**Background**

People who have lost all four fingers of the right hand, but keep the thumb and a working wrist, have little to grip with. They need a powered partial-hand prosthesis: four bionic fingers on a socket, worked by the muscles left in the hand. We are a specialist maker and sell through prosthetics dealers, who fit, adjust and service the device.

**Goals**

- Each fingertip presses with 5.4 N toward the thumb.
- The free fingers close fully in 1.2 s or less at nominal voltage.
- Each finger carries 25 kg on a handle near its root, and keeps its grip with the power off.
- Each closed finger takes 20 kg on its back, near the knuckle, when the wearer pushes up from a chair.
- The wrist can still bend 45 degrees.
- The wearer changes batteries without tools; the part against the skin comes out for washing.

**Constraints**

- 300 devices a year, each socket made to one wearer's scan.
- Four fingers side by side: at most 90 mm wide. Socket end to fingertip: at most 115 mm.
- Whole device with batteries: at most 600 g.
- Anything strapped to the forearm fits arms of 155 to 270 mm round.
- 7.4 V nominal, to suit the dealers' test sets.
- IP40; -40 to +70 °C.
- Works cost of €5,000 or less, without fitting. Tooling must pay back at this volume.
- We have machining, sheet-metal, polymer printing, sewing, rubber and electronics shops. Regular suppliers offer castings, forgings, plastic and metal mouldings, extrusions, springs, gears, heat treatment and coatings.

# The design

**What the fingers must hold**

The carrying load sizes the knuckle. A handle 25 mm from the joint gives 245 N × 25 mm = 6.1 N m. Pushing up, with 196 N at 18 mm, gives 3.5 N m the other way. Pressing with the fingertip needs only about 0.6 N m. So the motor can be small if something else holds the load.

**Where the drive goes**

| Question | Chosen | Rejected, and why |
|---|---|---|
| Motor | Along the first segment | Across the knuckles: over 41 mm long against a 20 mm finger pitch. In the tip: only about 39 mm long |
| Holding | Worm and fixed wheel | Reversible 25:1 gear: 6.125 / 25 = 0.245 N m back at a gearhead that stalls at 0.14, and no grip without power |
| Middle joint | Cord from the knuckle, return spring | Second motor: 15 to 18 g more in each finger, and no room in the tip |
| Batteries | Forearm band | Back of the hand: two packs in holders 12.5 mm thick, on the part that the wearer must lift |

The 10 mm motor lies in a segment 15.5 mm wide. Hoods are 19.6 mm wide at their lower edges, so four at 20 mm pitch take 79.6 mm.

**A knuckle that locks itself**

The wheel is fixed to the base, and the worm walks round it, carrying the finger along. With 25 teeth of module 0.5 the pitch radius is 6.25 mm, so the carrying load puts 6,125 / 6.25 = 980 N on the teeth. I estimate 1,900 to 2,400 MPa on the flanks. Bronze would dent, so the wheel is 42CrMo4 at 50 HRC on a polished steel worm.

The one-start worm has a 6 mm pitch diameter and a lead of 1.57 mm, a lead angle of 4.8 degrees. With 25-degree flanks it locks while friction stays above tan 4.8° × cos 25° = 0.076. Greased steel is not far above that, so holding must be tried under vibration.

The base is 7075-T6. Its beam is 6.3 mm deep, and the channel for the motor leads sweeps up on a 6 mm radius before the cheek's root, where the beam narrows to 8 mm. I estimate 240 MPa nominal there and about 400 MPa in the fillets, against a yield of 503.

**Torque and speed**

The tip turns 1.09 times as far as the knuckle, so a force on the pad works on an arm of 76 + 1.09 × 32 = 111 mm; in the little finger, 103 mm. Weight and return spring take about 0.03 N m.

| | Needed for 5.4 N | Rated | Peak |
|---|---|---|---|
| Index, middle, ring | 0.63 N m | 0.60 | 0.14 × 25 × 0.28 = 0.98 |
| Little | 0.59 N m | 0.47 | 0.11 × 25 × 0.28 = 0.77 |

The 0.28 is the assumed efficiency of bevels and worm. A full squeeze with a straight finger so runs above the rated torque but below the peak; it must be short, and the worm then holds it. At 7.4 V the gearhead turns at 354 rpm; through 25:1 that is 85°/s, or 1.06 s for 90 degrees.

**Bending the tip**

A doubled 0.7 mm braid runs from the wheel's drum over two rollers to the tip link. It only pulls, so a knock can fold the tip further without loading the gears. At 5.4 N on the pad the cord carries about 5.4 × 32 / 3.55 = 49 N, shared by two strands of 650 N. A 25 kg load on the fingertip would pull about 2,200 N and break it; the carrying rating is for the finger's root only.

**One wearer's socket**

A nylon shell surrounds a silicone liner with mesh and a zip. Both follow the scan, so steel moulds would never pay back: the shell is printed, and the liner is cast in printed halves. A folded steel plate, 1.5 mm thick, is bonded into the shell's mouth and held by three 4 mm spring pins. It carries the four bases.

**Wrist, band and wiring**

The sheath lies 31 mm from the wrist's centre, so 45 degrees draws it out by 31 × 0.785 = 24 mm. Six hollow folds, each about 2.9 mm deep, hold 6 × 2 × 2.9 = 35 mm. Fourteen conductors slide inside it from a loop that gives 45 mm.

Each motor lead loops round its knuckle and passes a grommet in the plate to a plug. The battery plugs have two and three ways, so they can't be swapped. Two 3.7 V cells in series give 7.4 V.

**Pieces and processes**

| Pieces | Material | Process and what it asks |
|---|---|---|
| Bases, segments, brackets, tip links | Aluminium 7075-T6 | Milled, anodised; slots open to the cutter, with round corners |
| Worm wheels | 42CrMo4 | Metal injection moulded; throated on one side so that they draw |
| Bevel gears | Stainless 420 | Metal injection moulded, hardened |
| Worms, shafts | Stainless 420 | Turned, hardened, ground |
| Bushes, rollers | Phosphor bronze | Turned; one bush serves 24 places |
| Hoods, gear caps | ASA | Injection moulded, drafted; 1,200 of each a year |
| Shell, fingertips, band housings | PA12 | Nylon powder printing; closed loops need no slides |
| Knuckle plate | Stainless 420 | Laser cut, folded, then drilled so that bends don't shift holes |
| Liner, sleeves, covers, sheath | Silicone | Liner cast, the others pressed; thin enough to peel off a core |
| Strap | Webbing | Cut and sewn |

Bought parts include the gear motors, cells, electrode amplifiers, pins, screws, zip and connectors. The motors are brushed and have no encoders; the controller finds a stall from the current.

**Assembly and service**

The drive is built in its bracket and slid into the segment, leads first. The tip and cord follow, then the base with its wheel. Finished fingers are screwed to the plate from behind before it goes into the shell. Later, a tip comes off once its cover is peeled back, its spring unhooked and its pivot screw removed, and the liner with four screws and two plugs. Replacing a whole finger is harder, because its screws sit behind the plate, deep in the shell. The strap covers two of the controller's screws, so its tacks must be cut and the strap drawn out first.

**Check against the brief**

| Target | Verdict |
|---|---|
| 5.4 N at each tip | Met by calculation for a short squeeze, below the peak torques. Missed at the rated torques: 5.1 N, and 4.3 N on the little finger. Pressing longer under power needs stronger gear motors; the buyer must say whether a short squeeze that the worm then holds will do |
| Close in 1.2 s | To be timed in the glove that IP40 needs: 1.06 s at 7.4 V without it; slower as the cells run down |
| Carry 25 kg a finger, power off | To be tested: flanks are near their limit of about 2,700 MPa, and the shell needs a proof load on all four fingers |
| Push up with 20 kg | To be tested; it puts 565 N on the teeth against 980 N in carrying |
| Wrist 45° | To be tested toward the palm: 35 mm of fold must give 24 mm without flattening fully. Missed bent back: the sheath is only 27 mm long and must bow outward, and 27 - 24 = 3 mm is less than its two clamped ends take up. It must be longer, with the controller further up the forearm; its length and the harness have to be worked out anew |
| Battery change, washing | Battery change met: the packs snap in. The liner comes out, but washing isn't shown: both electrode amplifiers stay on it, and they and their plugs must be of a type sealed against water |
| Row 90 mm, reach 115 mm | Met: 79.6 mm over the hoods, 82.8 mm over the socket's rim, and about 103 mm |
| 600 g | To be weighed: 500 g planned; a sum by groups comes nearer 550 g, without the glove |
| Forearm 155 to 270 mm | Met: over 30 mm of tail still closes at 270; at 155 it is trimmed |
| 7.4 V | Met |
| IP40 | Missed at the knuckles, where hoods only shield the worms, and at the middle joints, whose forks lie open to the motors' terminals: a thin silicone glove over the whole row must keep a 1 mm wire out, and its drag and its folds in the closed knuckles have to be tried. Missed in the socket too, where the electrode plugs lie behind the shell's palm opening: a silicone lip must close it against the liner. Band to be tested |
| -40 to +70 °C | Missed by ordinary lithium cells, which are rated for about -20 to +60 °C: a 3.7 V type must be found that feeds four stalling motors over the whole range, and it may hold less charge. The rest is to be tested |
| €5,000, tooling | Not costed: the works cost of one device and the moulds' payback at 300 a year must be worked out before release; printed sockets and band parts, shared bushes and motors without encoders serve it |

Wear of the steel worm pair is untried. The return spring's hooks have an estimated fatigue margin of only 1.27. Both need an endurance run before release, and the buyer must say how many closings they have to last.

The model that follows still has the short sheath, open finger joints, an open socket, unsealed electrodes and ordinary cells. I won't release it until all five are changed.

design.py (build123d, millimetres) builds the pieces and their assembly, and ends with product, the parts list, where each made piece names the folder of its shop programs. Its other words: bodies: what moves as one, the first standing still; joins: how the copies of a body hold; joints: a tree, each at 0 in the pose drawn; couples: gears, screws, belts and cables; springs: their two ends; cables: drawn only; order: each copy with the way it comes from, and how far; show: about six seconds of the product at work; stands: false if it is held, hung or bolted down; mounted: what a wall, door or bench holds; in_place: wound, tied or threaded where it sits; carries: the load of its use; yearly: how many are made in a year; spec: the ratings, loads, sizes and flows of such a product; turn: leaves its place by turning; drives: what moves each axis; tools: tool points with their payload; harnesses: wires and cables with their ends, holds and runs, cut to length. Part 1 of 3:

FILE: design.py
"""Four-finger powered partial-hand prosthesis, right hand, with its socket and forearm band."""

import functools
import math
from bisect import bisect
from itertools import accumulate

from build123d import *


# ---- Fingers. Origin on the knuckle axis; X toward the tip, Y toward the thumb, Z out of the back of the hand.
FINGER_PITCH = 20
LONG, SHORT = 44, 36  # knuckle to middle joint
FINGERS = [("index", LONG, 28), ("middle", LONG, 36), ("ring", LONG, 84), ("little", SHORT, 84)]  # name, length, knuckle angle
KNUCKLE_TRAVEL = 90
TENDON_RATIO = 1.09

# Solid pins are ISO 2338 or ISO 8734, m6, and none is pressed into aluminium; holes are reamed under for a bush, and over to slip, to run or to be bonded.
PIVOT_D, DOWEL_D, AXLE_D = 3, 2, 1
SPINDLE_L, PIN_L, TIP_PIN_L, ANCHOR_PIN_L = 14, 8, 12, 10
PRESS, SLIP, RUN, BOND = 0.02, 0.02, 0.03, 0.05
M2, M2_PITCH, M2_CLEAR, SET_SCREW_L = 2, 0.4, 2.4, 2
PIVOT_HEAD, PIVOT_SHOULDER, PIVOT_TIP, PIVOT_PLAY, UNDERCUT, PIVOT_SLOT = 7, -4.1, -7.6, 0.01, (1.4, 1.1), (1, 0.9)  # the middle joint's screw
DOWEL_HOLE_D = DOWEL_D + RUN  # for retaining compound
LEAD_IN = 0.3
BUSH_D, BUSH_L, BUSH_LEAD, FLANGE_D, FLANGE_T = 4.5, 1.9, 0.5, 5.8, 0.5
END_PLAY, PRINT_PLAY = 0.1, 0.3

MODULE, PRESSURE_ANGLE, BACKLASH = 0.5, 20, 0.06
WHEEL_TEETH, WHEEL_W, WHEEL_DRAFT = 25, 4, 0.5
WHEEL_R = MODULE * WHEEL_TEETH / 2
SECTOR, SECTOR_BLEND = (5.5 * 360 / WHEEL_TEETH, 20.5 * 360 / WHEEL_TEETH), 1  # gap to gap
WHEEL_DRUM_R, LINK_DRUM_R, TENDON_D = 3.5, 3.2, 0.7
DRUM_X = 0.9  # the wheel's drum stands ahead of the spindle, and winds faster as the cord lifts off the link's drum
LOCK_R, LOCK_ANGLE = 3.6, 255  # pin that locks the wheel to the base
TIE_ANGLE, TIE_D, TIE_GROOVE, TIE_RUN_OUT, WEB = 118, 1.2, 0.85, 107, 1.4  # the tendon's hole and grooves, where it leaves the drum, and the web between its two strands
TIE_R = WHEEL_DRUM_R + TENDON_D / 2
WORM_R, WORM_L, WORM_SEAT_L = 3, 6, 5.4
WORM_LEAD = math.pi * MODULE
WORM_X = -(WHEEL_R + WORM_R)
WORM_ANGLE, WORM_ROOT_W, WORM_PRESS, WORM_TIP_R = 25, 0.4, 0.012, 3.35  # flank angle, and the width of the groove's floor
WORM_THREAD = WORM_LEAD - WORM_ROOT_W - 2.5 * MODULE * math.tan(math.radians(WORM_ANGLE))  # thick at the pitch line
ROOT_ROOM, GORGE_R, WHEEL_RIM_R = MODULE / 5, WORM_R - MODULE, WHEEL_R + 1.5 * MODULE  # roots and tips curve round the worm
BEVEL_TEETH, BEVEL_TOE, BEVEL_BACK = 12, 1.9, 4  # faces from the cone's apex
SHAFT_D, SHAFT_FLAT, FLAT_L = 2, 0.75, 2.1

MOTOR_D, MOTOR_Z, MOTOR_FACE = 10, 12.2, -3.5
MOTOR_ROOM, GEARHEAD_L = 6, 17  # rear of the motor to the middle joint
NOSE_D, NOSE_PITCH = 5.5, 0.5  # M5.5 x 0.5 on the gearhead
SHIM = (8, 6, 0.3)  # picked from 0.1 to 0.55 thick, so that the motor comes tight with its leads over the channel
TAG_AT, TAG = (1.2, 2.4, 9.6), (1.7, 2, 2)  # terminal block behind the motor

SEGMENT_W, SEGMENT_TOP, SEGMENT_BOTTOM, CROWN_R = 15.5, 18.7, 3.7, 6
JOINT_Z, CHIN_R = 9.7, 6.5
JOINT_R = SEGMENT_TOP - JOINT_Z
LUG_R, GUSSET_X, GUSSET_R = 3.5, 12, 4.2
RUN_OUT_X, RUN_OUT_R = 13.5, 4  # where the palm-side rounding leaves the lugs
CHANNEL_D, CHANNEL_Z = 6.6, 8.1  # way for tendon and leads
BORE_SHORT, REAM_SHORT, PILOT_BORE_D = 3, 4.5, 9.8
CHEEK_W, CHEEK_R = 8, 3.6
LUG_GAP = CHEEK_W + 2 * (FLANGE_T + END_PLAY)
WELL_X, WELL_TOP = 6, 8.1  # room for the wheel
LINK_W = 5
FORK_GAP = LINK_W + 2 * (FLANGE_T + END_PLAY)
FORK_DEPTH, MILL_R = 5.4, 1.6
ROLLER_D, ROLLER_BORE, ROLLER_L, ROLLER_Z = 2.4, 1.1, 3, 5.05
ROLLER_X, ROLLER_BACK, WINDOW_W, WINDOW_REACH = 8.6, 6.8, 3.3, 2.6
ANCHOR_AT = (6.2, 3.5)  # spring anchor, from the middle joint
SPOT_Y, ANCHOR_SPOT_Y, AXLE_SPOT_D, DOWEL_SPOT_D = 4.3, 5, 1.5, 2.5

BRACKET_BACK, BRACKET_BOTTOM, BRACKET_TOP, BRACKET_WALL = -12.6, -5.5, 7.7, 1.5
WORM_WINDOW = (8.6, WORM_L + 2 * FLANGE_T + 1.5 * END_PLAY, 1.3)  # wide, high, corner
RELIEF_X, RELIEF_TOP = -6.35, 6.4
FENCE_X, FENCE_GAP = -7, 5.6  # keeps leads and tendon off the worm
BRACKET_SCREW_Y, BRACKET_SCREW_Z, BRACKET_SCREW_L = 6.15, 4, 12
SHEAR_PIN_D, SHEAR_PIN_L, SHEAR_PIN_Z, SHEAR_PIN_DEPTH = 1.5, 6, 6.3, 3.2  # they take the worm's thrust
M16, M16_CLEAR, M16_CORE, M16_TAPPED, M16_DRILLED = 1.6, 1.8, 1.25, 3.6, 4.6
CAP_R, CAP_WALL, DRAFT = SEGMENT_TOP - BRACKET_TOP, 1, 1.2

FOOT_BACK, FOOT_FRONT, FOOT_TOP, FOOT_W = -19, -15, 13.5, 17
SOLE_W, SOLE_TOP, SOLE_BACK = 19.4, -9.1, -9  # a knock lands the hood's cheeks on these lugs, and a snag draws their tongues against them
BEAM_TOP, BEAM_BOTTOM, BEAM_FRONT = -5.7, -12, -5.4
SLOT_BACK, SLOT_BOTTOM = -4.6, -8.6  # the wheel's slot
WAY_Y, WAY_BOTTOM, WAY_TOP, WAY_R = 2.4, -8.7, -3, 6  # the leads' channel sweeps up behind the cheek and leaves its root whole
MOUNT_D, MOUNT_CORE, MOUNT_CLEAR, MOUNT_Z = 2.5, 2.05, 2.9, (-7.7, 5.5)  # M2.5
MOUNT_L, MOUNT_TAPPED, MOUNT_DRILLED = 5, 5, 6.2
HOOD_R, HOOD_WALL, HOOD_W, HOOD_CROWN = 20.8, 1, 18.3, 7.3
HOOD_BOTTOM, HOOD_BROW, HOOD_PEAK, HOOD_HEEL = -9, 5.5, (10, 12), 2
TONGUE_BOTTOM = -11
HOOD_SCREW_X, HOOD_SCREW_Y, HOOD_SCREW_L, TAB_W, TAB_T = -17, 3, 5, 15, 1.3
HOOD_CLAMP, HOOD_CLAMP_T = (3.6, 12, 1), 0.8  # a strip under both heads spreads their load over the tab

LINK_END, LINK_NECK, LINK_PINS, LINK_PIN_Z = 19, 1.2, (12, 16.5), -1  # two spring pins, tight in link and fingertip, make them one
LINK_DROOP = Rot(Y=5)  # the link slopes down in the fingertip, under the spring
LINK_TIE, DRUM_WRAP = (4.7, -0.2), 50  # the tendon's pin, and the degrees of drum that a pocket in each side lays bare
LINK_SHOULDER = (LINK_DROOP.inverse() * Pos(ANCHOR_AT[0], 0, ANCHOR_AT[1])).position.Z - SHEAR_PIN_D / 2
TROUGH_D, TROUGH_Z, TROUGH_SLOPE = 4, 2.85, 7  # the spring lies between the two ears that stop the link
HOOK_AT = (32, -0.4)  # the spring's far pin
SPRING_D, SPRING_WIRE, SPRING_COILS, SPRING_HOOK = 3.8, 0.45, 43, 2  # 0.22 N/mm, so that the hooks last for millions of strokes; they are wound smaller than the coils
SPRING_TENSION = 1.3  # newtons wound in: it pulls with 2.1 N on the straight finger and 4.5 N on the shut one
SPRING_FREE = (SPRING_COILS + 1) * SPRING_WIRE + 2 * SPRING_HOOK  # inside the hooks
SLEEVE_X, SLEEVE_T, SLEEVE_HOLE_D = 18, 1.1, 2.4
COVER_T, COVER_GAP, STRETCH = 1.1, 0.25, 0.05
SKIN_STRETCH = 0.35  # sleeve and cover are moulded so much a side under their cores, and are drawn as moulded
SLEEVE_RIB_X, COVER_RIB_X, SKIN_GROOVE_W, SKIN_GROOVE_DEPTH = 22, 23, 2.5, 0.7  # ribs inside them lie in square grooves of the cores
TIP_START = 6
# x, middle z, tilt, half width, half height
TIP_ROWS = [(3, 1, 0, 8.5, 8.3), (10, 0.9, 0, 8.5, 8.2), (17, 0.6, 3, 8.3, 7.9), (23, -0.2, 12, 8.1, 7.6), (28, -2.1, 26, 7.8, 7), (33, -4.8, 30, 7.2, 6.2)]
TIP_DOME, TIP_FULLNESS = 7, 2.3
PAD_AT = (32, 0, -11)

# ---- Socket. Origin in the middle of the shell's wrist edge; X toward the fingers, Y toward the palm, Z toward the thumb.
SOCKET_HEIGHT = 94.2
ROW_AT = (92, -4, -44, 31, 4, 14)  # middle of the knuckle axis: x, y, z, tilt, yaw, roll
SHELL_WALL, LINER_WALL = 2.2, 2.4
# place; half width, depth to the back, depth to the palm, fullness across and in depth; tunnel's offset and height
SHELL_ROWS = [
    ((0, 0, 0, 15), 42, 27, 28, 2.3, 2.3, -6, 37),
    ((12, 0, -5, 16), 50, 28, 28, 2.4, 2.3, -4, 36),
    ((30, 0, -12, 18), 55, 32, 26, 2.6, 2.3, -2, 32),
    ((48, 0, -19, 20), 54, 33, 22, 3, 2.4, 0, 0),
    ((61, 0, -25, 23, 1, 6), 52, 28, 19, 4, 2.7, 0, 0),
    ((69, -2, -30, 28, 3, 11), 47, 21, 18, 7, 3.6, 0, 0),
]
MOUTH_X, MOUTH = -21, (42.5, 17, 17, 12, 5)
THROAT_X, THROAT = -27, (36, 12.5, 12.5, 6, 3.6)
LINER_ROWS = [
    ((-14, 0, 2, 13, -1), 35, 24, 25, 2.2, 2.2),
    ((0, 0, 0, 15), 39, 24, 25, 2.3, 2.3),
    ((12, 0, -5, 16), 47, 23, 25, 2.4, 2.3),
    ((30, 0, -12, 18), 52, 21, 23, 2.6, 2.3),
    ((46, 0, -18, 20), 51, 19, 19, 2.8, 2.4),
]
LINER_DOME = 15
GUARD_ROWS = [((42, 0, 15, 10, -5), 16, 10, 10), ((60, 2, 14, 12, -15), 19, 15, 15), ((76, 8, 10, 12, -28), 19, 16, 15), ((86, 18, 8, 14, -50), 17, 14, 14), ((89, 28, 6, 16, -70), 14, 11, 11)]
GUARD_EDGE = (64, 2, 46)  # the guard is open to the thumb beyond this line: x, y, heading
ZIP_TRIM = [(-10, 60), (-10, 8), (1.5, 8), (15, 34, 14), (50, 30, 60), (68, 33), (68, 60)]
PALM_TRIM = [(-30, 70), (-30, -24), (30, -26, 40), (64, -14, 18), (66, 70)]
GUARD_TRIM = [(0, 60), (0, -12, 10), (80, -12), (80, 60)]
PLATE_L, PLATE_H, PLATE_Z, PLATE_T, PLATE_BEND = 78, 28, 0.3, 1.5, 2.25
PLATE_LEG, PLATE_LEG_L, PLATE_GAP = 12, 68, 0.2
PLATE_PIN_D, PLATE_PIN_L, PLATE_PIN_X, PLATE_PIN_Z = 4, 35, -26.5, -17  # driven in from the palm, through both legs and both walls
LEAD_HOLE_Y, LEAD_HOLE_Z, LEAD_HOLE_D = 4.3, -4.1, 5.2  # the finger's plug passes
GROMMET_L, GROMMET_BORE, GROMMET_FLANGE = 1.5, 1.4, (6.4, 1)
RIM_W, RIM_R, RIM_EDGE, RIM_X, LEDGE = 2.2, 4, 1.2, FOOT_BACK - 0.3, 1.6
SHELL_SCREWS = [(23, 22), (1, -39)]  # x, z
PALM_SCREWS = [(8, -38), (34, -37)]
LINK_SCREW_X, LINK_SCREW_L, SHELL_SCREW_D, SHELL_SCREW_L, SHELL_SCREW_CLEAR, SEAT_D, SEAT_DEPTH = 5.5, 6, 4, 4, 4.5, 8.4, 0.3
SEAT_T, PALM_BOSS, PAD_D, PAD_FLARE = 2.4, 0.6, 16, 15  # the liner comes up to each seat in a pad
ANCHOR_AF, ANCHOR_KEY, ANCHOR_FLANGE_D, ANCHOR_FLANGE_T = 7, 1, 13, 0.7  # the hexagon keys into the shell; the flange lies under the mesh, deep in the pad
MESH_DEPTH, MESH_T = 0.6, 0.4  # polyester mesh and the zip's tapes lie so far under the liner's outside
ANCHOR_L = ANCHOR_KEY + MESH_DEPTH + MESH_T
BACK_MESH, PALM_MESH = ((0, -8, 0, 14, 0, -7), (-11, 46, -60, 50)), ((0, 3, 0, 14, 0, 180), (-11, 52, 0, 60))  # place, and the panel's extent there
MESH_HOLE_D, MESH_DOME_HOLE_D = 9, 5
BEARERS = [(34, 54, 16, 27), (14, 38, -57, -49)]  # x from, to, z from, to: here the shell comes down onto the liner
THUMB_AT, THUMB_WAY, THUMB_D = (32, 4, 11), (0.35, 1, 0.2), 36
ELECTRODES = [(35, 1), (25, -28)]  # x, z
ELECTRODE_TILT, ELECTRODE, DOME_PITCH = 18, (28, 9, 2), 9
DOME_D, DOME_H, STUD_D, STUD_L, ELECTRODE_SEAT = 7, 2, 2, 7.4, 2.6
DOME_EDGE, STUD_THREAD, STUD_FLATS = 1.6, 4, (1.2, 0.9)  # a fork key holds the stud while its nut is tightened
DOME_COLLAR_D, DOME_COLLAR_L = 4, 2.3  # the nut clamps the electrode on steel, and the silicone only seals
ZIP_FROM, ZIP_TO, ZIP_W, ZIP_PROUD, ZIP_PITCH = -4, 56, 4, 0.6, 2
ZIP_SLIT = 9  # the tapes lie bare here, for the slider to run on
ZIP_TAPE, ZIP_TAIL = 22, 4  # across both tapes, and their length past the closed end
SLIDER_X, SLIDER, PULL = 2, (9, 7, 3.2), (17, 5, 1.2)
SLIDER_SOLE, SLIDER_GAP = 0.7, 0.9  # the plate under the tapes, and their way between it and the flanges

# ---- Wrist link and band. X toward the hand, Y toward the thumb, Z out of the back of the arm.
LINK_AT = (0, -6, 31)
COLLAR = (6.5, 34, 11, 3.5)  # long, wide, high, corner
PLUG = (11, 26, 7.6, 2)
SPIGOT, CUFF_T = (1, 26, 7, 2.5), 1.3  # the clamp plate squeezes the sheath's cuff until it lands on the spigot
CLAMP, CLAMP_SCREW_Y = (2, 32, 10, 3.2), 9.6
DUCT = (13, 5, 2)  # wide, high, corner
GROOVE_W, GROOVE_TOP = 9, -0.5
SHEATH_R, SHEATH_TURN = 130, 12
SHEATH_END = (4.2, 36, 13, 4.5)  # long, wide, high, corner
RIBS, RIB_W = 6, 1.9
SHEATH_WALL, SHEATH_BORE = 0.6, (28, 5.4, 2)  # each rib is a hollow fold
SHELL_TIE, CASE_TIE, TIE_SLOT = (62, -4, -9), (-7.5, 0, -2.1), (3, 1.3)  # faces of the bridges that the harness is tied to

CASE_L, CASE_W, CASE_BOTTOM, CASE_TOP, CASE_SPLIT = 92, 35, -6, 7.5, 1
CASE_WALL, CASE_CORNER, CASE_EDGE, CASE_COLLAR, SEAM = 1.4, 7, 3.5, 4.5, 0.2
BEAD_X, BEAD_W, BEAD_DEPTH = -2.2, 0.8, 0.5
BOARD_L, BOARD_W, BOARD_T, BOARD_X, BOARD_Z, BOARD_CORNER = 50, 31, 1.6, -45, -2.9, 1.5
BOARD_HOLES = [(x, y) for x in (-21.5, 15.5) for y in (-12.7, 12.7)]
BOARD_HOLE_D, POST_D, CASE_SCREW_L, CASE_SCREW_SEAT, CASE_SCREW_BORE = 2.4, 5.2, 6, -4.2, 4.3
SOCKET_X, SOCKET_PINS, PEG_REACH, PEG_D = -14.6, (-6, -1, 3.5, 6), 7.18, 1.7  # end pins of the Nano-Fit battery sockets, one three-way and one two-way
INSERT_L = 3
BUTTON_X, BUTTON_D, SWITCH_H, BUTTON_PROUD = -38, 9, 1.9, 0.6
LIGHT_AT, LIGHT_D, LIGHT_L = (-38, -9), 2, 6
PORT_X, PORT_Z, PORT_D = -85, -0.7, 3.4  # battery leads
PORT_HOLE_D, PORT_BORE, PORT_WALL, PORT_FLANGE, PORT_BOSS = 4, 2.5, 1, (6.5, 1.2), (9, 2.7)  # a 4 x 2.5 x 1 grommet in each side, which the lid presses into its slot
STRAP_X, STRAP_W, STRAP_T, BRIDGE_T = -66, 38, 1.5, 1.4
HOLDER_ANGLE, HOLDER_X, HOLDER_OUT = 45, -31, 18.5
# from the middle of the back outward: flat, then the angle and inner radius of a bend toward the arm
STRAP_SIDE = [(15, HOLDER_ANGLE, 10), (19.5, 90 - HOLDER_ANGLE, 10)]
STRAP_UNDER = [(2.5, 90, 26.5), (25.9, 55, 17)]
STRAP_SEWN = [*STRAP_SIDE, (2.5, 35, 10), (6.5, 0, 0)]
STRAP_FREE = [*STRAP_SIDE, *STRAP_UNDER, (2, -180, 1.5), (2, -55, 21.5), (STRAP_UNDER[1][0], -50, 31), (STRAP_W / 2, 0, 0)]
BUCKLE, KEEPER_W, KEEPER_T, TAIL_R = (44, 15, 3), 20, 1.2, 18
HOLDER_L, HOLDER_W, HOLDER_H, HOLDER_SPLIT, HOLDER_BLOCK = 72, 34, 12.5, 6.3, 9
HOLDER_WALL, HOLDER_CORNER, HOLDER_EDGE = 1.4, 4.5, 2.5
CATCH_W, CATCH_T, CATCH_Z, CATCH_BARB, CATCH_GAP = 13, 1.2, 10.3, 0.8, 0.6
TOE = (1.5, 16, 1.6)
CELL, CELL_X = (52, 28, 4.8), -33
CONTACTS, CONTACTS_X, CONTACT_PITCH, CONTACT_WINDOW_D = (5, 9, 3.2), -41, 4, 2.4
FLOOR_T, FLOOR_SIDE = 1.2, (-56, -8, 2.2)  # the pack's floor comes through its sides: from, to, high
COVER_AT, COVER, COVER_SCREW_Y = -66.2, (8, 29, 1, 2), 11.7  # under the holder's rear block: long, wide, thick, corner
TAPPING_D, TAPPING_L, TAPPING_PILOT = 2.2, 6.5, 1.7

BOTTOM = (Align.CENTER, Align.CENTER, Align.MIN)
TOP = (Align.CENTER, Align.CENTER, Align.MAX)
CUT = Mode.SUBTRACT


# ---- Sketching and lofting


def polar(radius, angle):
    return radius * math.cos(math.radians(angle)), radius * math.sin(math.radians(angle))


def tan(angle):
    return math.tan(math.radians(angle))


def frame(x, y, z, tilt, yaw=0, roll=0):
    """X along the hand, tilted down and yawed toward its back; Z out of its back."""
    return Pos(x, y, z) * Rot(X=90) * Rot(Z=-tilt) * Rot(Y=-yaw) * Rot(X=-roll)


def blended(corners):
    """For each corner (u, v[, radius]): where its arc starts, its middle, its end, and its radius, positive in a left turn."""
    points, arcs = [Vector(c[0], c[1]) for c in corners], []
    for k, corner in enumerate(corners):
        here = points[k]
        if len(corner) == 2:
            arcs.append((here, here, here, 0))
            continue
        back, on = (points[k - 1] - here).normalized(), (points[(k + 1) % len(points)] - here).normalized()
        half, radius = math.acos(back.dot(on)) / 2, corner[2]
        middle = here + (back + on).normalized() * (radius / math.sin(half) - radius)
        arcs.append((here + back * (radius / math.tan(half)), middle, here + on * (radius / math.tan(half)), math.copysign(radius, on.cross(back).Z)))
    return arcs


def outline(corners, plane=Plane.XY):
    """A sketch through corners with their radii."""
    arcs = blended(corners)
    with BuildSketch() as sketch:
        with BuildLine():
            for before, (start, middle, end, radius) in zip(arcs[-1:] + arcs, arcs):
                if (start - before[2]).length > 1e-6:
                    Line(before[2], start)
                if radius:
                    ThreePointArc(start, middle, end)
        make_face()
    return plane * sketch.face()


def oblong(u0, u1, v0, v1, radius=0):
    return [(u, v, radius) if radius else (u, v) for u, v in ((u0, v0), (u1, v0), (u1, v1), (u0, v1))]


def centred(wide, high, radius=0, v=0):
    return oblong(-wide / 2, wide / 2, v - high / 2, v + high / 2, radius)


def across(x):
    return Plane.YZ.offset(x)


def level(z):
    return Plane.XY.offset(z)


def side(y):
    """Sketched in X and Z; a positive extrusion runs toward -Y."""
    return Plane.XZ.offset(-y)


def turned(corners):
    """A solid about Z from its half section (radius, z)."""
    with BuildPart() as part:
        revolve(outline(corners, Plane.XZ), Axis.Z)
    return part.part


def tapped(d, core, thread, drilled):
    """A blind tapped hole down from z = 0, with the drill's point."""
    return turned([(0, 0), (d / 2, 0), (d / 2, -thread), (core / 2, -thread), (core / 2, -drilled), (0, -drilled - core / 2 * tan(20))])


def blind(d, drilled):
    return turned([(0, 0), (d / 2, 0), (d / 2, -drilled), (0, -drilled - d / 2 * tan(20))])


def ring(place, half, back, palm, p=2, q=2, tunnel_y=0, tunnel_z=0, counts=(3, 4, 3, 10)):
    """Points round a section in the place's YZ plane: two half superellipses, the back one raised into the wrist link's tunnel."""
    def rise(y):
        return max(1 - abs(y / half) ** p, 0) ** (1 / q)

    def top(y):
        t = min(max((COLLAR[1] / 2 + 4.5 - abs(y - tunnel_y)) / 7.5, 0), 1)
        return back * rise(y) + max(tunnel_z - back * rise(y), 0) * t * t * (3 - 2 * t)

    knots = [0, *(math.acos((tunnel_y + s * min(22, half * 0.6)) / half) for s in (1, -1)), math.pi, 2 * math.pi]
    points = []
    for a, b, count in zip(knots, knots[1:], counts):
        ys = [half * math.cos(a + (b - a) * k / 120) for k in range(121)]
        fine = [(y, top(y) if a < math.pi else -palm * rise(y)) for y in ys]
        run = [0, *accumulate(map(math.dist, fine, fine[1:]))]
        for s in (run[-1] * k / count for k in range(count)):
            i = bisect(run, s) - 1
            t = (s - run[i]) / (run[i + 1] - run[i])
            points.append(Vector(0, *(u + (v - u) * t for u, v in zip(fine[i], fine[i + 1]))))
    seam = len(points) - counts[-1] // 2
    return [(place * Pos(point)).position for point in points[seam:] + points[:seam]]


def domed(rows, depth):
    """The rows, closed by a dome on the last."""
    place, half, back, palm, *fullness = rows[-1]
    arc = [polar(1, angle) for angle in (25, 48, 68, 83)]
    return [*rows, *((place * Pos(depth * s, 0, 0), half * c, back * c, palm * c, *fullness) for c, s in arc)]


def skin(rows, counts=(3, 4, 3, 10), steps=12):
    """A smooth solid through the rows, lofted at even steps."""
    rings = [ring(*row, counts=counts) for row in rows]
    run = [0, *accumulate(sum((b - a).length for a, b in zip(*pair)) / sum(counts) for pair in zip(rings, rings[1:]))]
    rails = [Edge.make_spline(list(points), parameters=run).geom_adaptor() for points in zip(*rings)]
    sections = [[Vector(rail.Value(run[-1] * k / steps)) for rail in rails] for k in range(steps + 1)]
    return Solid.make_loft([Wire([Edge.make_spline(points, periodic=True, parameters=list(range(len(points) + 1)))]) for points in sections])


def seat_on(solid, x, z, sunk, tilt=0, pick=min):
    """A place on the back of a lofted body, or with max on its palm; Z along its normal."""
    point, normal = pick(solid.find_intersection_points(Axis((x, 0, z), (0, -1, 0))), key=lambda hit: hit[0].Y)
    along = Vector(polar(1, tilt)[0], 0, -polar(1, tilt)[1])
    return Plane(point - normal * sunk, along - normal * along.dot(normal), normal).location


def half_tooth(teeth, radius):
    """Half the angle, in radians, that an involute tooth takes at a radius."""
    pitch_r, pressure = MODULE * teeth / 2, math.radians(PRESSURE_ANGLE)
    here = math.acos(min(pitch_r * math.cos(pressure) / radius, 1))
    return (math.pi * MODULE / 2 - BACKLASH) / (2 * pitch_r) + math.tan(pressure) - pressure - math.tan(here) + here


# ---- Finger pieces

LOCK_AT, TIE_AT = polar(LOCK_R, LOCK_ANGLE), polar(TIE_R, TIE_ANGLE)
BASE_SIDE = [(FOOT_BACK, BEAM_BOTTOM), (CHEEK_R, BEAM_BOTTOM, 2), (CHEEK_R, CHEEK_R, CHEEK_R), (-CHEEK_R, CHEEK_R, CHEEK_R),
             (-CHEEK_R, BEAM_TOP, MILL_R), (FOOT_FRONT, BEAM_TOP, MILL_R), (FOOT_FRONT, FOOT_TOP), (FOOT_BACK, FOOT_TOP)]
LEAD_WAY = [(FOOT_BACK - 4, WAY_BOTTOM, MILL_R), (-CHEEK_R, WAY_BOTTOM, WAY_R), (-CHEEK_R, 0, MILL_R), (FOOT_FRONT + 5, 0, MILL_R),
            (FOOT_FRONT + 5, WAY_TOP), (FOOT_BACK - 4, WAY_TOP, MILL_R)]
WHEEL_SLOT = oblong(-(WHEEL_W + END_PLAY) / 2, (WHEEL_W + END_PLAY) / 2, SLOT_BOTTOM, 2 * CHEEK_R, MILL_R)


def make_knuckle_base():
    with BuildPart() as base:
        extrude(outline(BASE_SIDE, Plane.XZ), FOOT_W / 2, both=True)
        extrude(outline(oblong(SOLE_BACK, BEAM_FRONT, BEAM_BOTTOM, SOLE_TOP), Plane.XZ), SOLE_W / 2, both=True)
        for s in (1, -1):
            extrude(outline(oblong(BEAM_FRONT, 10, -20, 10), side(s * CHEEK_W / 2)), -s * FOOT_W, mode=CUT)
        extrude(outline(LEAD_WAY, side(WAY_Y)), -FOOT_W, mode=CUT)
        extrude(outline(WHEEL_SLOT, across(SLOT_BACK)), 20, mode=CUT)
        with BuildSketch(Plane.XZ):
            Circle((PIVOT_D + SLIP) / 2)
            with Locations(LOCK_AT):
                Circle(DOWEL_HOLE_D / 2)
        extrude(amount=FOOT_W, both=True, mode=CUT)
        mouths = [e for e in base.edges(Select.LAST).filter_by(GeomType.CIRCLE) if abs(abs(e.center().Y) - CHEEK_W / 2) < 1e-3]
        chamfer(mouths, LEAD_IN)
        with Locations(*(Pos(FOOT_BACK, 0, z) * Rot(Y=-90) for z in MOUNT_Z)):
            add(tapped(MOUNT_D, MOUNT_CORE, MOUNT_TAPPED, MOUNT_DRILLED), mode=CUT)
        with Locations(*((HOOD_SCREW_X, s * HOOD_SCREW_Y, FOOT_TOP) for s in (1, -1))):
            add(tapped(M16, M16_CORE, M16_TAPPED, M16_DRILLED), mode=CUT)
    return base.part


def wheel_flank(radius, z, s):
    """The angle from a gap's middle to the flank that the worm's thread rolls out, at a radius and a distance from the wheel's middle plane."""
    reach = WORM_R
    for _ in range(12):
        here = math.hypot(reach, z)
        slope = MODULE / 2 * z / here**2 + s * tan(WORM_ANGLE) * reach / here
        steep = 1 + slope**-2
        reach = WORM_R + (WHEEL_R - math.sqrt(WHEEL_R**2 - steep * (WHEEL_R**2 - radius**2))) / steep
    flank = MODULE / 2 * math.atan2(z, reach) + s * ((WORM_THREAD + BACKLASH) / 2 - (here - WORM_R) * tan(WORM_ANGLE))
    touch = (reach - WORM_R) / slope
    return math.degrees(math.asin(touch / radius) - (touch - flank) / WHEEL_R)


def tooth_gap(z):
    """A gap of the worm wheel, with a round root. Toward -Z it follows the worm; toward +Z it stays as wide as it has been, so that it draws from the mould."""
    def widest(radius, s):
        below = (min(z, k / 10) for k in range(-8, 9))
        return s * max(s * wheel_flank(radius, v, s) + (z - v) * WHEEL_DRAFT / radius for v in below)

    foot = -WORM_X - math.sqrt(WORM_TIP_R**2 - min(z, 0) ** 2) - max(z, 0) * tan(WHEEL_DRAFT)
    radii = [foot + (WHEEL_RIM_R - z / 15 - foot) * k / 5 for k in range(6)]
    left, right = ([Vector(*polar(r, widest(r, s)), z) for r in radii] for s in (1, -1))
    root = Edge.make_three_point_arc(right[0], (left[0] + right[0]) / 2 - (ROOT_ROOM, 0, 0), left[0])
    sides = (left, [left[-1], Vector(WHEEL_RIM_R + MODULE, 0, z), right[-1]], right[::-1])
    return Face(Wire([*(Edge.make_spline(points, parameters=list(range(len(points)))) for points in sides), root]))


def wheel_blank():
    with BuildPart() as blank:
        with BuildSketch(level(-WHEEL_W / 2)):
            with BuildLine():
                rim = CenterArc((0, 0), WHEEL_RIM_R, SECTOR[0], SECTOR[1] - SECTOR[0])
                Polyline(rim @ 1, (0, 0), rim @ 0)
            make_face()
            with Locations((DRUM_X, 0)):
                Circle(WHEEL_DRUM_R)
            fillet([vertices().sort_by_distance(polar(WHEEL_DRUM_R, end))[0] for end in SECTOR], SECTOR_BLEND)
        extrude(amount=WHEEL_W, taper=WHEEL_DRAFT)
        tip, lean = -WORM_X - GORGE_R, GORGE_R * tan(WHEEL_DRAFT)
        add(turned([(tip - lean, GORGE_R), (tip + lean, -GORGE_R, GORGE_R), (2 * tip, -GORGE_R), (2 * tip, GORGE_R)]), mode=CUT)
    return blank.part


def wheel_moulding(stock=0):
    """Throated on one side, so that the worm bears along a line. The tendon's bight lies in the hole, and a groove in each face leads a strand onto the drum."""
    groove = oblong(0, WHEEL_DRUM_R + TIE_GROOVE, -WHEEL_R, polar(TIE_R, TIE_ANGLE - TIE_RUN_OUT)[1])
    with BuildPart() as gap:
        loft([tooth_gap(k * (WHEEL_W + 0.2) / 12) for k in range(-6, 7)])
    with BuildPart() as wheel:
        add(wheel_blank())
        with PolarLocations(0, round((SECTOR[1] - SECTOR[0]) * WHEEL_TEETH / 360) + 1, SECTOR[0], SECTOR[1] - SECTOR[0], endpoint=True):
            add(gap.part, mode=CUT)
        for centre, d in ((LOCK_AT, DOWEL_HOLE_D), ((0, 0), PIVOT_D + SLIP)):
            with Locations(centre):
                Hole(d / 2 - stock)
            chamfer(wheel.edges(Select.LAST).filter_by(GeomType.CIRCLE), d / 10 + stock)
        with Locations(TIE_AT):
            Hole(TIE_D / 2)
        for s in (1, -1):
            with BuildSketch(level(s * WEB / 2)):
                add(Rot(Z=TIE_RUN_OUT) * outline(groove))
                with Locations((DRUM_X / 2, 0)):
                    SlotCenterToCenter(DRUM_X, 2 * (WHEEL_DRUM_R + SLIP), mode=CUT)
            extrude(amount=WHEEL_W, dir=(0, 0, s), mode=CUT)
    return wheel.part


def make_worm_wheel():
    with BuildPart() as wheel:
        add(wheel_moulding())
        Cylinder(M2 / 2, WHEEL_R, rotation=(0, 90, 0), align=BOTTOM, mode=CUT)  # a set screw holds the spindle
    return wheel.part


def make_worm():
    tip, root, bore = WORM_TIP_R, WORM_R - 1.25 * MODULE, PIVOT_D / 2
    mouth = WORM_ROOT_W / 2 + (tip + 0.2 - root) * tan(WORM_ANGLE)
    gap = outline([(root, -WORM_ROOT_W / 2), (tip + 0.2, -mouth), (tip + 0.2, mouth), (root, WORM_ROOT_W / 2)], Plane.XZ)
    with BuildPart() as groove:
        with BuildLine() as turn:
            Helix(WORM_LEAD, WORM_LEAD, WORM_R)
        sweep(gap, turn.line, is_frenet=True)
    with BuildPart() as worm:
        Cylinder(tip, WORM_L, rotation=(0, 0, 90))
        Hole(bore)
        chamfer(worm.edges(Select.LAST).filter_by(GeomType.CIRCLE), LEAD_IN)
        for k in range(-3, 2):
            with Locations((0, 0, (k + 0.5) * WORM_LEAD)):
                add(groove.part, mode=CUT)
    return worm.part


SHAFT_FOOT, SHAFT_SHOULDER, SHAFT_TOP = BRACKET_BOTTOM + END_PLAY, MOTOR_Z - BEVEL_BACK, MOTOR_Z - BEVEL_TOE
WORM_SHAFT = [(0, SHAFT_TOP), (SHAFT_D / 2 - 0.2, SHAFT_TOP), (SHAFT_D / 2, SHAFT_TOP - 0.2), (SHAFT_D / 2, SHAFT_SHOULDER - 0.3, 0.25), (PIVOT_D / 2 - 0.15, SHAFT_SHOULDER - 0.3),
              (PIVOT_D / 2, SHAFT_SHOULDER - 0.7), (PIVOT_D / 2, SHAFT_FOOT), (0, SHAFT_FOOT)]


def make_worm_shaft():
    with BuildPart() as shaft:
        revolve(outline(WORM_SHAFT, Plane.XZ), Axis.Z)
        Cylinder((PIVOT_D + WORM_PRESS) / 2, WORM_SEAT_L)
        extrude(outline(oblong(SHAFT_FLAT, 3, -3, 3), level(SHAFT_TOP - FLAT_L)), 5, mode=CUT)
    return shaft.part


def make_bevel_gear():
    """A mitre gear below the apex of its cones."""
    pitch_r, slant = MODULE * BEVEL_TEETH / 2, math.sqrt(0.5)
    tip_r, tip_z = pitch_r + MODULE * slant, MODULE * slant - pitch_r

    def flank(height, s, size):
        virtual, r = pitch_r / slant + height, pitch_r + height * slant
        angle = s * (math.pi / BEVEL_TEETH - half_tooth(BEVEL_TEETH / slant, virtual) / slant) * (0.8 if height < -MODULE else 1)
        x, y, z = r * math.cos(angle), r * math.sin(angle), height * slant - pitch_r
        return Vector(x, y, z) * (size * 2 * pitch_r / (x - z))

    sections = []
    for size in (0.45, 1.4):
        left, right = ([flank(h * MODULE, s, size) for h in (-1.25, -0.5, 0.3, 1.15)] for s in (1, -1))
        edges = [Edge.make_line(*pair) for pair in (left[:2], right[:2], (left[0], right[0]), (left[3], right[3]))]
        sections.append(Face(Wire([*edges, Edge.make_three_point_arc(*left[1:]), Edge.make_three_point_arc(*right[1:])])))
    with BuildPart() as gap:
        loft(sections, ruled=True)
    with BuildPart() as gear:
        revolve(outline([(0, -BEVEL_BACK), (tip_r + (tip_z + BEVEL_BACK) * tan(DRAFT), -BEVEL_BACK), (tip_r, tip_z), (-BEVEL_TOE * tip_r / tip_z, -BEVEL_TOE), (0, -BEVEL_TOE)], Plane.XZ), Axis.Z)
        with PolarLocations(0, BEVEL_TEETH, 180 / BEVEL_TEETH):
            add(gap.part, mode=CUT)
        with BuildSketch():
            Circle((SHAFT_D + BOND) / 2)
            split(bisect_by=across(SHAFT_FLAT + BOND / 2), keep=Keep.BOTTOM)
        extrude(amount=-BEVEL_BACK, mode=CUT)
    return gear.part


def tube_side(length, grown=0, start=MOTOR_FACE):
    """The first segment from the side: straight, then round about the middle joint, with a chin beneath it."""
    big, small = JOINT_R + grown, CHIN_R + grown
    meet = math.degrees(math.asin((SEGMENT_BOTTOM + CHIN_R - JOINT_Z) / (JOINT_R - CHIN_R)))
    chin_x = length + polar(JOINT_R - CHIN_R, meet)[0]
    return [(start, SEGMENT_BOTTOM - grown), (chin_x + small * tan((90 + meet) / 2), SEGMENT_BOTTOM - grown, small),
            (length + big * tan((90 - meet) / 2), SEGMENT_TOP + grown, big), (start, SEGMENT_TOP + grown)]


def tube(length, grown=0, start=MOTOR_FACE):
    with BuildPart() as part:
        extrude(outline(tube_side(length, grown, start), Plane.XZ), SEGMENT_W / 2 + grown, both=True)
        fillet([e for e in part.edges() if abs(e.center().Y) > 1 and e.center().X > start + 1], CROWN_R + grown)
    return part.part


GUSSET_ANGLE = math.degrees(math.atan2(SEGMENT_BOTTOM, GUSSET_X) + math.asin(LUG_R / math.hypot(GUSSET_X, SEGMENT_BOTTOM)))
LUG_SIDE = [(MOTOR_FACE, -LUG_R * tan(45 + GUSSET_ANGLE / 2), LUG_R), (GUSSET_X, SEGMENT_BOTTOM, GUSSET_R)]
WELL = oblong(MOTOR_FACE - 4, WELL_X, -LUG_GAP / 2, LUG_GAP / 2, MILL_R)


def rollers_at(length):
    return [(ROLLER_X, ROLLER_Z), (length - ROLLER_BACK, ROLLER_Z)]


def anchor_at(length):
    return length + ANCHOR_AT[0], JOINT_Z + ANCHOR_AT[1]


def roller_windows(length):
    return [oblong(a, b, -WINDOW_W / 2, WINDOW_W / 2, MILL_R) for a, b in ((0, ROLLER_X + WINDOW_REACH), (length - ROLLER_BACK - WINDOW_REACH, length))]


def fork_slot(length):
    return oblong(length - FORK_DEPTH, length + JOINT_R + MILL_R, -FORK_GAP / 2, FORK_GAP / 2, MILL_R)


def sleeve_grooves(sunk=0, play=0):
    with BuildPart() as grooves:
        for s in (1, -1):
            extrude(Pos(SLEEVE_RIB_X, 0) * outline(centred(SKIN_GROOVE_W - play, SEGMENT_TOP, v=JOINT_Z), side(s * (SEGMENT_W / 2 - SKIN_GROOVE_DEPTH - sunk))), -s * SLEEVE_T)
    return grooves.part


def first_segment(length):
    face_y, reach = SEGMENT_W / 2, RUN_OUT_R + CROWN_R
    run_out = turned([(0, face_y - CROWN_R), (RUN_OUT_R, face_y - CROWN_R), (RUN_OUT_R, face_y, CROWN_R), (reach, face_y), (reach, face_y + 1), (0, face_y + 1)])
    with BuildPart() as segment:
        # Lugs, and the tube on them
        extrude(outline([*LUG_SIDE, (RUN_OUT_X, SEGMENT_BOTTOM), (RUN_OUT_X, JOINT_Z + 1), (MOTOR_FACE, JOINT_Z + 1)], Plane.XZ), face_y, both=True)
        with Locations(*(Pos(RUN_OUT_X, s * 0.02, SEGMENT_BOTTOM - RUN_OUT_R - 0.02) * Rot(X=-90 * s) for s in (1, -1))):
            add(run_out, mode=CUT)
        add(tube(length))
        # Motor bore and the channel under it
        for d, z, end in ((MOTOR_D + RUN, MOTOR_Z, length - REAM_SHORT), (PILOT_BORE_D, MOTOR_Z, length - BORE_SHORT), (CHANNEL_D, CHANNEL_Z, length - BORE_SHORT)):
            with BuildSketch(across(end)):
                with Locations((0, z)):
                    Circle(d / 2)
            extrude(amount=MOTOR_FACE - end, mode=CUT)
        # Slots from the palm side
        extrude(outline(oblong(MOTOR_FACE, length, -LUG_GAP / 2, LUG_GAP / 2), level(SEGMENT_BOTTOM)), -10, mode=CUT)
        for slot in (WELL, *roller_windows(length)):
            extrude(outline(slot, level(WELL_TOP)), -10, mode=CUT)
        extrude(outline(fork_slot(length)), SEGMENT_TOP + 1, mode=CUT)
        add(sleeve_grooves(), mode=CUT)
        # Cross holes and their spot faces
        with BuildSketch(Plane.XZ):
            Circle((BUSH_D - PRESS) / 2)
            with Locations((length, JOINT_Z)):
                Circle(M2 / 2)
            with Locations(anchor_at(length)):
                Circle((SHEAR_PIN_D + BOND) / 2)
            with Locations(*rollers_at(length)):
                Circle((AXLE_D + BOND) / 2)
        extrude(amount=SEGMENT_W, both=True, mode=CUT)
        with Locations(Pos(length, face_y, JOINT_Z) * Rot(X=-90)):
            CounterSinkHole(PIVOT_D / 2, PIVOT_D / 2 + LEAD_IN, face_y - PIVOT_SHOULDER, 90)
        for s in (1, -1):
            for y, d, centres in ((ANCHOR_SPOT_Y, DOWEL_SPOT_D, [anchor_at(length)]), (SPOT_Y, AXLE_SPOT_D, rollers_at(length))):
                with BuildSketch(side(s * y)):
                    with Locations(*centres):
                        Circle(d / 2)
                extrude(amount=-s * SEGMENT_W, mode=CUT)
            with Locations(Pos(MOTOR_FACE, s * BRACKET_SCREW_Y, BRACKET_SCREW_Z) * Rot(Y=-90)):
                add(tapped(M16, M16_CORE, M16_TAPPED, M16_DRILLED), mode=CUT)
            with Locations(Pos(MOTOR_FACE, s * BRACKET_SCREW_Y, SHEAR_PIN_Z) * Rot(Y=-90)):
                add(blind(SHEAR_PIN_D + BOND, SHEAR_PIN_DEPTH), mode=CUT)
    return segment.part


def make_long_finger_segment():
    return first_segment(LONG)


def make_short_finger_segment():
    return first_segment(SHORT)


def cap_section(inset, foot=0):
    """The gear cap across the finger, measured up from the bracket's top."""
    half, high = SEGMENT_W / 2 - inset, CAP_R - inset
    crown = half - high * tan(DRAFT)
    return [(-half, foot), (half, foot), (crown, foot + high, CROWN_R - inset), (-crown, foot + high, CROWN_R - inset)]


BRACKET_BLOCK = oblong(-SEGMENT_W / 2, SEGMENT_W / 2, BRACKET_BOTTOM, BRACKET_TOP)
BRACKET_WALL_W = 2 * cap_section(CAP_WALL + BOND)[2][0]
BRACKET_WALL_FACE = [(-BRACKET_WALL_W / 2, BRACKET_TOP), (BRACKET_WALL_W / 2, BRACKET_TOP), *cap_section(CAP_WALL + BOND, BRACKET_TOP)[2:]]
BRACKET_RELIEF = oblong(-WORM_WINDOW[0] / 2, WORM_WINDOW[0] / 2, BRACKET_BOTTOM - 3, RELIEF_TOP, MILL_R)


def make_gear_bracket():
    with BuildPart() as bracket:
        extrude(outline(BRACKET_BLOCK, across(MOTOR_FACE)), BRACKET_BACK - MOTOR_FACE)
        extrude(outline(BRACKET_WALL_FACE, across(MOTOR_FACE)), -BRACKET_WALL)
        extrude(outline(BRACKET_RELIEF, across(MOTOR_FACE)), RELIEF_X - MOTOR_FACE, mode=CUT)
        extrude(outline(centred(*WORM_WINDOW), across(FENCE_X)), BRACKET_BACK, mode=CUT)
        with BuildSketch(across(MOTOR_FACE)):
            RectangleRounded(FENCE_GAP, *WORM_WINDOW[1:])
            with Locations((0, MOTOR_Z)):
                Circle(NOSE_D / 2)
            with Locations(*((s * BRACKET_SCREW_Y, BRACKET_SCREW_Z) for s in (1, -1))):
                Circle(M16_CLEAR / 2)
        extrude(amount=BRACKET_BACK, mode=CUT)
        with Locations(*(Pos(MOTOR_FACE, s * BRACKET_SCREW_Y, SHEAR_PIN_Z) * Rot(Y=90) for s in (1, -1))):
            add(blind(SHEAR_PIN_D + BOND, SHEAR_PIN_DEPTH), mode=CUT)
        with Locations((WORM_X, 0)):
            Hole((BUSH_D - PRESS) / 2)
    return bracket.part


def cap_body(inset):
    """A quarter turn about Y, with Z halving it."""
    with BuildPart() as body:
        revolve(Rot(Y=-45) * outline(cap_section(inset), Plane.YZ), Axis.Y, 90)
    return body.part


def make_gear_cap():
    with BuildPart() as cap:
        add(cap_body(0))
        add(cap_body(CAP_WALL), mode=CUT)
    return cap.part


HOOD_PARTING = [(-40, FOOT_TOP), (FOOT_FRONT + 0.1, FOOT_TOP), (FOOT_FRONT + 1.4, TONGUE_BOTTOM, 1), (SOLE_BACK - 0.15, TONGUE_BOTTOM, 0.4), (SOLE_BACK - END_PLAY, HOOD_BOTTOM),
                (HOOD_HEEL, HOOD_BOTTOM, 5), HOOD_PEAK, (40, HOOD_PEAK[1]), (40, -40), (-40, -40)]


def hood_dome(inset):
    """Round about the knuckle behind, straight ahead, with drafted cheeks."""
    radius, low = HOOD_R - inset, -12
    half = HOOD_W / 2 - inset + inset * tan(DRAFT)
    spread = (radius - low) * tan(DRAFT)
    with BuildPart() as dome:
        extrude(outline([(-radius, low), (15, low), (15, radius), (-radius, radius, radius)], Plane.XZ), HOOD_W, both=True)
        extrude(outline([(-half - spread, low), (half + spread, low), (half - spread, 2 * radius - low), (spread - half, 2 * radius - low)], Plane.YZ), 30, both=True, mode=Mode.INTERSECT)
        fillet([e for e in dome.edges() if abs(e.center().Y) > 1 and e.center().Z > low + 1 and e.center().X < 14], HOOD_CROWN - inset)
    return dome.part


def hood_body():
    with BuildPart() as body:
        add(hood_dome(0))
        tab = oblong(FOOT_BACK + 0.1, -10, -TAB_W / 2, TAB_W / 2, 1.5)
        extrude(outline(tab, level(FOOT_TOP - 4)), TAB_T + 4, taper=DRAFT)
        extrude(outline(HOOD_PARTING, Plane.XZ), HOOD_W, both=True, mode=CUT)
        brow = (2 * HOOD_BROW - HOOD_PEAK[0], 2 * HOOD_R - HOOD_PEAK[1])
        extrude(outline([HOOD_PEAK, (30, HOOD_PEAK[1]), (30, brow[1]), brow], Plane.XZ), HOOD_W, both=True, mode=CUT)
        with Locations(*((HOOD_SCREW_X, s * HOOD_SCREW_Y) for s in (1, -1))):
            Hole(M16_CLEAR / 2 + 0.05, 2 * HOOD_R)
    return body.part


def make_knuckle_hood():
    with BuildPart() as hood:
        add(hood_body())
        add(hood_dome(HOOD_WALL), mode=CUT)
    return hood.part


def make_hood_clamp():
    with BuildPart() as clamp:
        with BuildSketch():
            RectangleRounded(*HOOD_CLAMP)
            with GridLocations(0, 2 * HOOD_SCREW_Y, 1, 2):
                Circle(M16_CLEAR / 2, mode=CUT)
        extrude(amount=HOOD_CLAMP_T)
    return clamp.part

BUSH = [((PIVOT_D + RUN) / 2, BUSH_L), (BUSH_D / 2 - 0.15, BUSH_L), (BUSH_D / 2, BUSH_L - BUSH_LEAD), (BUSH_D / 2, 0), (FLANGE_D / 2, 0), (FLANGE_D / 2, -FLANGE_T), ((PIVOT_D + RUN) / 2, -FLANGE_T)]


def make_bush():
    return turned(BUSH)


def make_guide_roller():
    with BuildPart() as roller:
        Cylinder(ROLLER_D / 2, ROLLER_L)
        Hole(ROLLER_BORE / 2)
    return roller.part


PIVOT_SCREW = [(0, PIVOT_TIP), (M2 / 2 - 0.25, PIVOT_TIP), (M2 / 2, PIVOT_TIP + 0.25), (M2 / 2, PIVOT_SHOULDER - UNDERCUT[1]), (UNDERCUT[0] / 2, PIVOT_SHOULDER - UNDERCUT[1]),
               (UNDERCUT[0] / 2, PIVOT_SHOULDER), (PIVOT_D / 2 - 0.1, PIVOT_SHOULDER), ((PIVOT_D - PIVOT_PLAY) / 2, PIVOT_SHOULDER + 0.1), ((PIVOT_D - PIVOT_PLAY) / 2, PIVOT_HEAD), (0, PIVOT_HEAD)]


def make_pivot_screw():
    with BuildPart() as pivot:
        revolve(outline(PIVOT_SCREW, Plane.XZ), Axis.Z)
        with Locations((0, 0, PIVOT_HEAD)):
            Box(2 * PIVOT_D, *PIVOT_SLOT, align=TOP, mode=CUT)
    return pivot.part


DRUM_CORNER, (NOTCH_BACK, NOTCH_FRONT) = LINK_DRUM_R * tan(DRUM_WRAP / 2), (LINK_TIE[0] + s * MILL_R for s in (-1, 1))
LINK_NOTCH = [(DRUM_CORNER, -LINK_DRUM_R, LINK_DRUM_R), (NOTCH_BACK, (NOTCH_BACK - DRUM_CORNER) * tan(DRUM_WRAP) - LINK_DRUM_R, 1.2),
              (NOTCH_BACK, LINK_TIE[1] + MILL_R, MILL_R), (NOTCH_FRONT, LINK_TIE[1] + MILL_R, MILL_R), (NOTCH_FRONT, -LINK_DRUM_R)]
LINK_BLANK = [(-LINK_DRUM_R, -LINK_DRUM_R, LINK_DRUM_R), (LINK_END, -LINK_DRUM_R, 1.5), (LINK_END, LINK_NECK, 1.5), (ANCHOR_AT[0] + 3.2, LINK_NECK, 3.2),
              (ANCHOR_AT[0] + 1, LINK_SHOULDER, 1), (-LINK_DRUM_R, LINK_SHOULDER, LINK_SHOULDER)]
LINK_SIDE = [LINK_BLANK[0], *LINK_NOTCH, *LINK_BLANK[1:]]


def make_tip_link():
    """The hub is the tendon's drum; the cord's eyes lie in the side pockets, where the fork keeps them on their pin."""
    with BuildPart() as link:
        extrude(outline(LINK_SIDE, Plane.XZ), LINK_W / 2, both=True)
        extrude(outline(LINK_BLANK, Plane.XZ), WEB / 2, both=True)
        with Locations((0, 0, TROUGH_Z + TROUGH_D / 2)):
            Cylinder(TROUGH_D / 2, 2 * LINK_PINS[0], rotation=(0, 90 + TROUGH_SLOPE, 0), mode=CUT)
        with BuildSketch(Plane.XZ):
            Circle((BUSH_D - PRESS) / 2)
            with Locations(*((x, LINK_PIN_Z) for x in LINK_PINS)):
                Circle(DOWEL_D / 2)
            with Locations(LINK_TIE):
                Circle((SHEAR_PIN_D + BOND) / 2)
        extrude(amount=LINK_W, both=True, mode=CUT)
    return link.part


@functools.cache
def tip_skin(inset):
    rows = [(Pos(x, 0, z) * Rot(Y=tilt), w - inset, h - inset, h - inset, TIP_FULLNESS, TIP_FULLNESS) for x, z, tilt, w, h in TIP_ROWS]
    return skin(domed(rows, TIP_DOME - inset), steps=20)


def joint_room():
    """What the sleeve's round end sweeps about the middle joint, and all behind it."""
    grown = SLEEVE_T + COVER_GAP
    half, radius = SEGMENT_W / 2 + grown, JOINT_R + grown
    with BuildPart() as room:
        revolve(outline([(0, -half), (0, half), (-radius, half, CROWN_R + grown), (-radius, -half, CROWN_R + grown)]), Axis.Y)
        extrude(outline(centred(30, 30), across(TIP_START)), -30)
    return room.part


def tip_core(inset, play=0):
    """The fingertip's form, with a groove all round for the cover's rib."""
    with BuildPart() as groove:
        extrude(outline(centred(30, 30), across(COVER_RIB_X)), (SKIN_GROOVE_W - play) / 2, both=True)
        add(tip_skin(inset + SKIN_GROOVE_DEPTH), mode=CUT)
    with BuildPart() as core:
        add(tip_skin(inset))
        add(groove.part, mode=CUT)
    return core.part


def make_fingertip():
    hook = Pos(HOOK_AT[0], 0, HOOK_AT[1])
    with BuildPart() as tip:
        add(tip_core(COVER_T))
        add(joint_room(), mode=CUT)
        extrude(LINK_DROOP * outline(oblong(0, LINK_END + PRINT_PLAY, -LINK_DRUM_R - PRINT_PLAY / 2, LINK_SHOULDER, 1.5), Plane.XZ), (LINK_W + PRINT_PLAY) / 2, both=True, mode=CUT)
        extrude(hook * LINK_DROOP * outline(oblong(-HOOK_AT[0], SPRING_HOOK, -SPRING_D / 2 - PRINT_PLAY, 12), Plane.XZ), SPRING_D / 2 + PRINT_PLAY, both=True, mode=CUT)
        with Locations(*(LINK_DROOP * Pos(x, 0, LINK_PIN_Z) * Rot(X=90) for x in LINK_PINS)):
            Hole(DOWEL_D / 2)
        with Locations(hook * Rot(X=90)):
            Hole((AXLE_D + BOND) / 2)
    return tip.part


def cover_room():
    return tip_core(COVER_T + SKIN_STRETCH, PRINT_PLAY)


def make_tip_cover():
    with BuildPart() as cover:
        add(tip_skin(SKIN_STRETCH))
        add(joint_room(), mode=CUT)
        add(cover_room(), mode=CUT)
    return cover.part


def sleeve_body(length):
    with BuildPart() as body:
        add(tube(length, SLEEVE_T - SKIN_STRETCH, SLEEVE_X))
        slit = [(length - FORK_DEPTH, 0), (length + 15, 0), (length + 15, SEGMENT_TOP - 1.2), (length, SEGMENT_TOP - 1.2), (length - FORK_DEPTH, JOINT_Z)]
        extrude(outline(slit, Plane.XZ), FORK_GAP / 2 + 0.1, both=True, mode=CUT)
        with BuildSketch(Plane.XZ):  # the pivot screw is pushed through here
            with Locations((length, JOINT_Z)):
                Circle(SLEEVE_HOLE_D / 2)
        extrude(amount=SEGMENT_W, both=True, mode=CUT)
    return body.part


def sleeve_room(length):
    with BuildPart() as room:
        add(tube(length, -SKIN_STRETCH))
        add(sleeve_grooves(SKIN_STRETCH, END_PLAY), mode=CUT)
    return room.part


def finger_sleeve(length):
    with BuildPart() as sleeve:
        add(sleeve_body(length))
        add(sleeve_room(length), mode=CUT)
    return sleeve.part


def make_long_sleeve():
    return finger_sleeve(LONG)


def make_short_sleeve():
    return finger_sleeve(SHORT)


def spring_ends(angle):
    """The near faces of the two pins that the return spring hooks on, from the middle joint."""
    near = Vector(ANCHOR_AT[0], 0, ANCHOR_AT[1])
    far = Vector(HOOK_AT[0], 0, HOOK_AT[1]).rotate(Axis.Y, TENDON_RATIO * angle)
    way = (far - near).normalized()
    return near + way * (SHEAR_PIN_D / 2), far - way * (AXLE_D / 2)


def spring_length(finger):
    near, far = spring_ends(FINGERS[finger][2])
    return round((far - near).length, 2)


def return_spring(finger):
    """One kind of spring with a hook at each end, drawn as a tube between its pins, as far stretched as its finger is bent"""
    with BuildPart() as spring:
        Cylinder(SPRING_D / 2, spring_length(finger), align=BOTTOM)
        Hole(SPRING_D / 2 - SPRING_WIRE)
    return spring.part


def make_index_return_spring():
    return return_spring(0)


def make_middle_return_spring():
    return return_spring(1)


def make_outer_return_spring():
    return return_spring(2)


# ---- Socket pieces

ROW = frame(*ROW_AT)
LINK = frame(*SHELL_ROWS[0][0]) * Pos(*LINK_AT)
FINGER_Y = [(1.5 - k) * FINGER_PITCH for k in range(len(FINGERS))]
PLATE_HOLES = [(y, z) for y in FINGER_Y for z in MOUNT_Z]
LEAD_HOLES = [(y + LEAD_HOLE_Y, LEAD_HOLE_Z) for y in FINGER_Y]
PLATE_FLAT = PLATE_H - 2 * (PLATE_T + PLATE_BEND)
PLATE_PINS = [(PLATE_PIN_X, k * FINGER_PITCH) for k in (-1, 0, 1)]
FINE, EVEN = (14, 20, 14, 36), (5, 6, 5, 16)


def make_knuckle_plate():
    """A channel whose legs are bonded and pinned into the shell's mouth."""
    low, high, back, t = PLATE_Z - PLATE_H / 2, PLATE_Z + PLATE_H / 2, FOOT_BACK - PLATE_LEG, PLATE_T
    section = [(back, low), (FOOT_BACK, low, PLATE_BEND + t), (FOOT_BACK, high, PLATE_BEND + t), (back, high), (back, high - t),
               (FOOT_BACK - t, high - t, PLATE_BEND), (FOOT_BACK - t, low + t, PLATE_BEND), (back, low + t)]
    with BuildPart() as plate:
        extrude(outline(section, Plane.XZ), PLATE_LEG_L / 2, both=True)
        extrude(outline(centred(PLATE_L, PLATE_FLAT - t, 2, PLATE_Z), across(FOOT_BACK)), -t)
        with BuildSketch(across(FOOT_BACK)):
            with Locations(*PLATE_HOLES):
                Circle(MOUNT_CLEAR / 2)
            with Locations(*LEAD_HOLES):
                Circle(LEAD_HOLE_D / 2)
        extrude(amount=-t, mode=CUT)
        with Locations(*PLATE_PINS):
            Hole(PLATE_PIN_D / 2)
    return plate.part


def make_lead_grommet():
    bore, shank, flange, back = GROMMET_BORE / 2, LEAD_HOLE_D / 2 + STRETCH, GROMMET_FLANGE[0] / 2, -GROMMET_FLANGE[1]
    return turned([(bore, back), (flange, back), (flange, 0), (shank, 0), (shank, GROMMET_L - LEAD_IN), (shank - LEAD_IN, GROMMET_L), (bore, GROMMET_L)])


@functools.cache
def shell_skin():
    return skin([*((frame(*at), *sizes) for at, *sizes in SHELL_ROWS), (ROW * Pos(MOUTH_X, 0, PLATE_Z), *MOUTH)], FINE)


def shell_room():
    rows = [(frame(*at), half - SHELL_WALL - 0.3, back - SHELL_WALL, palm - SHELL_WALL, p, q) for at, half, back, palm, p, q, *_ in SHELL_ROWS[:-1]]
    rows[0] = (rows[0][0] * Pos(-0.3, 0, 0), *rows[0][1:])
    rows[-1] = (rows[-1][0] * Pos(-2, 0, 0), *rows[-1][1:])
    return skin([*rows, (ROW * Pos(THROAT_X, 0, PLATE_Z), *THROAT)], EVEN)


def guard_skin(inset):
    rows = [(frame(*at), *(size - inset for size in sizes)) for at, *sizes in GUARD_ROWS]
    rows[-1] = (rows[-1][0] * Pos(inset / 4, 0, 0), *rows[-1][1:])
    return skin(rows)


@functools.cache
def liner_skin(inset):
    rows = [(frame(*at), half - inset, back - inset, palm - inset, p, q) for at, half, back, palm, p, q in LINER_ROWS]
    rows[0] = (rows[0][0] * Pos(-inset / 4, 0, 0), *rows[0][1:])
    return skin(domed(rows, LINER_DOME - inset), EVEN, 18)


ANCHOR_SEATS = [seat_on(shell_skin(), x, z, sunk, pick=pick) for screws, sunk, pick in ((SHELL_SCREWS, SEAT_DEPTH, min), (PALM_SCREWS, -PALM_BOSS, max)) for x, z in screws]
ANCHORS = [seat * Pos(0, 0, ANCHOR_KEY - SEAT_T) for seat in ANCHOR_SEATS]
LINK_SEAT = LINK * Pos(LINK_SCREW_X, 0, PLUG[2] / 2 + SHELL_WALL - SEAT_DEPTH)
ELECTRODE_SEATS = [seat_on(liner_skin(0), x, z, 0.2, ELECTRODE_TILT) for x, z in ELECTRODES]
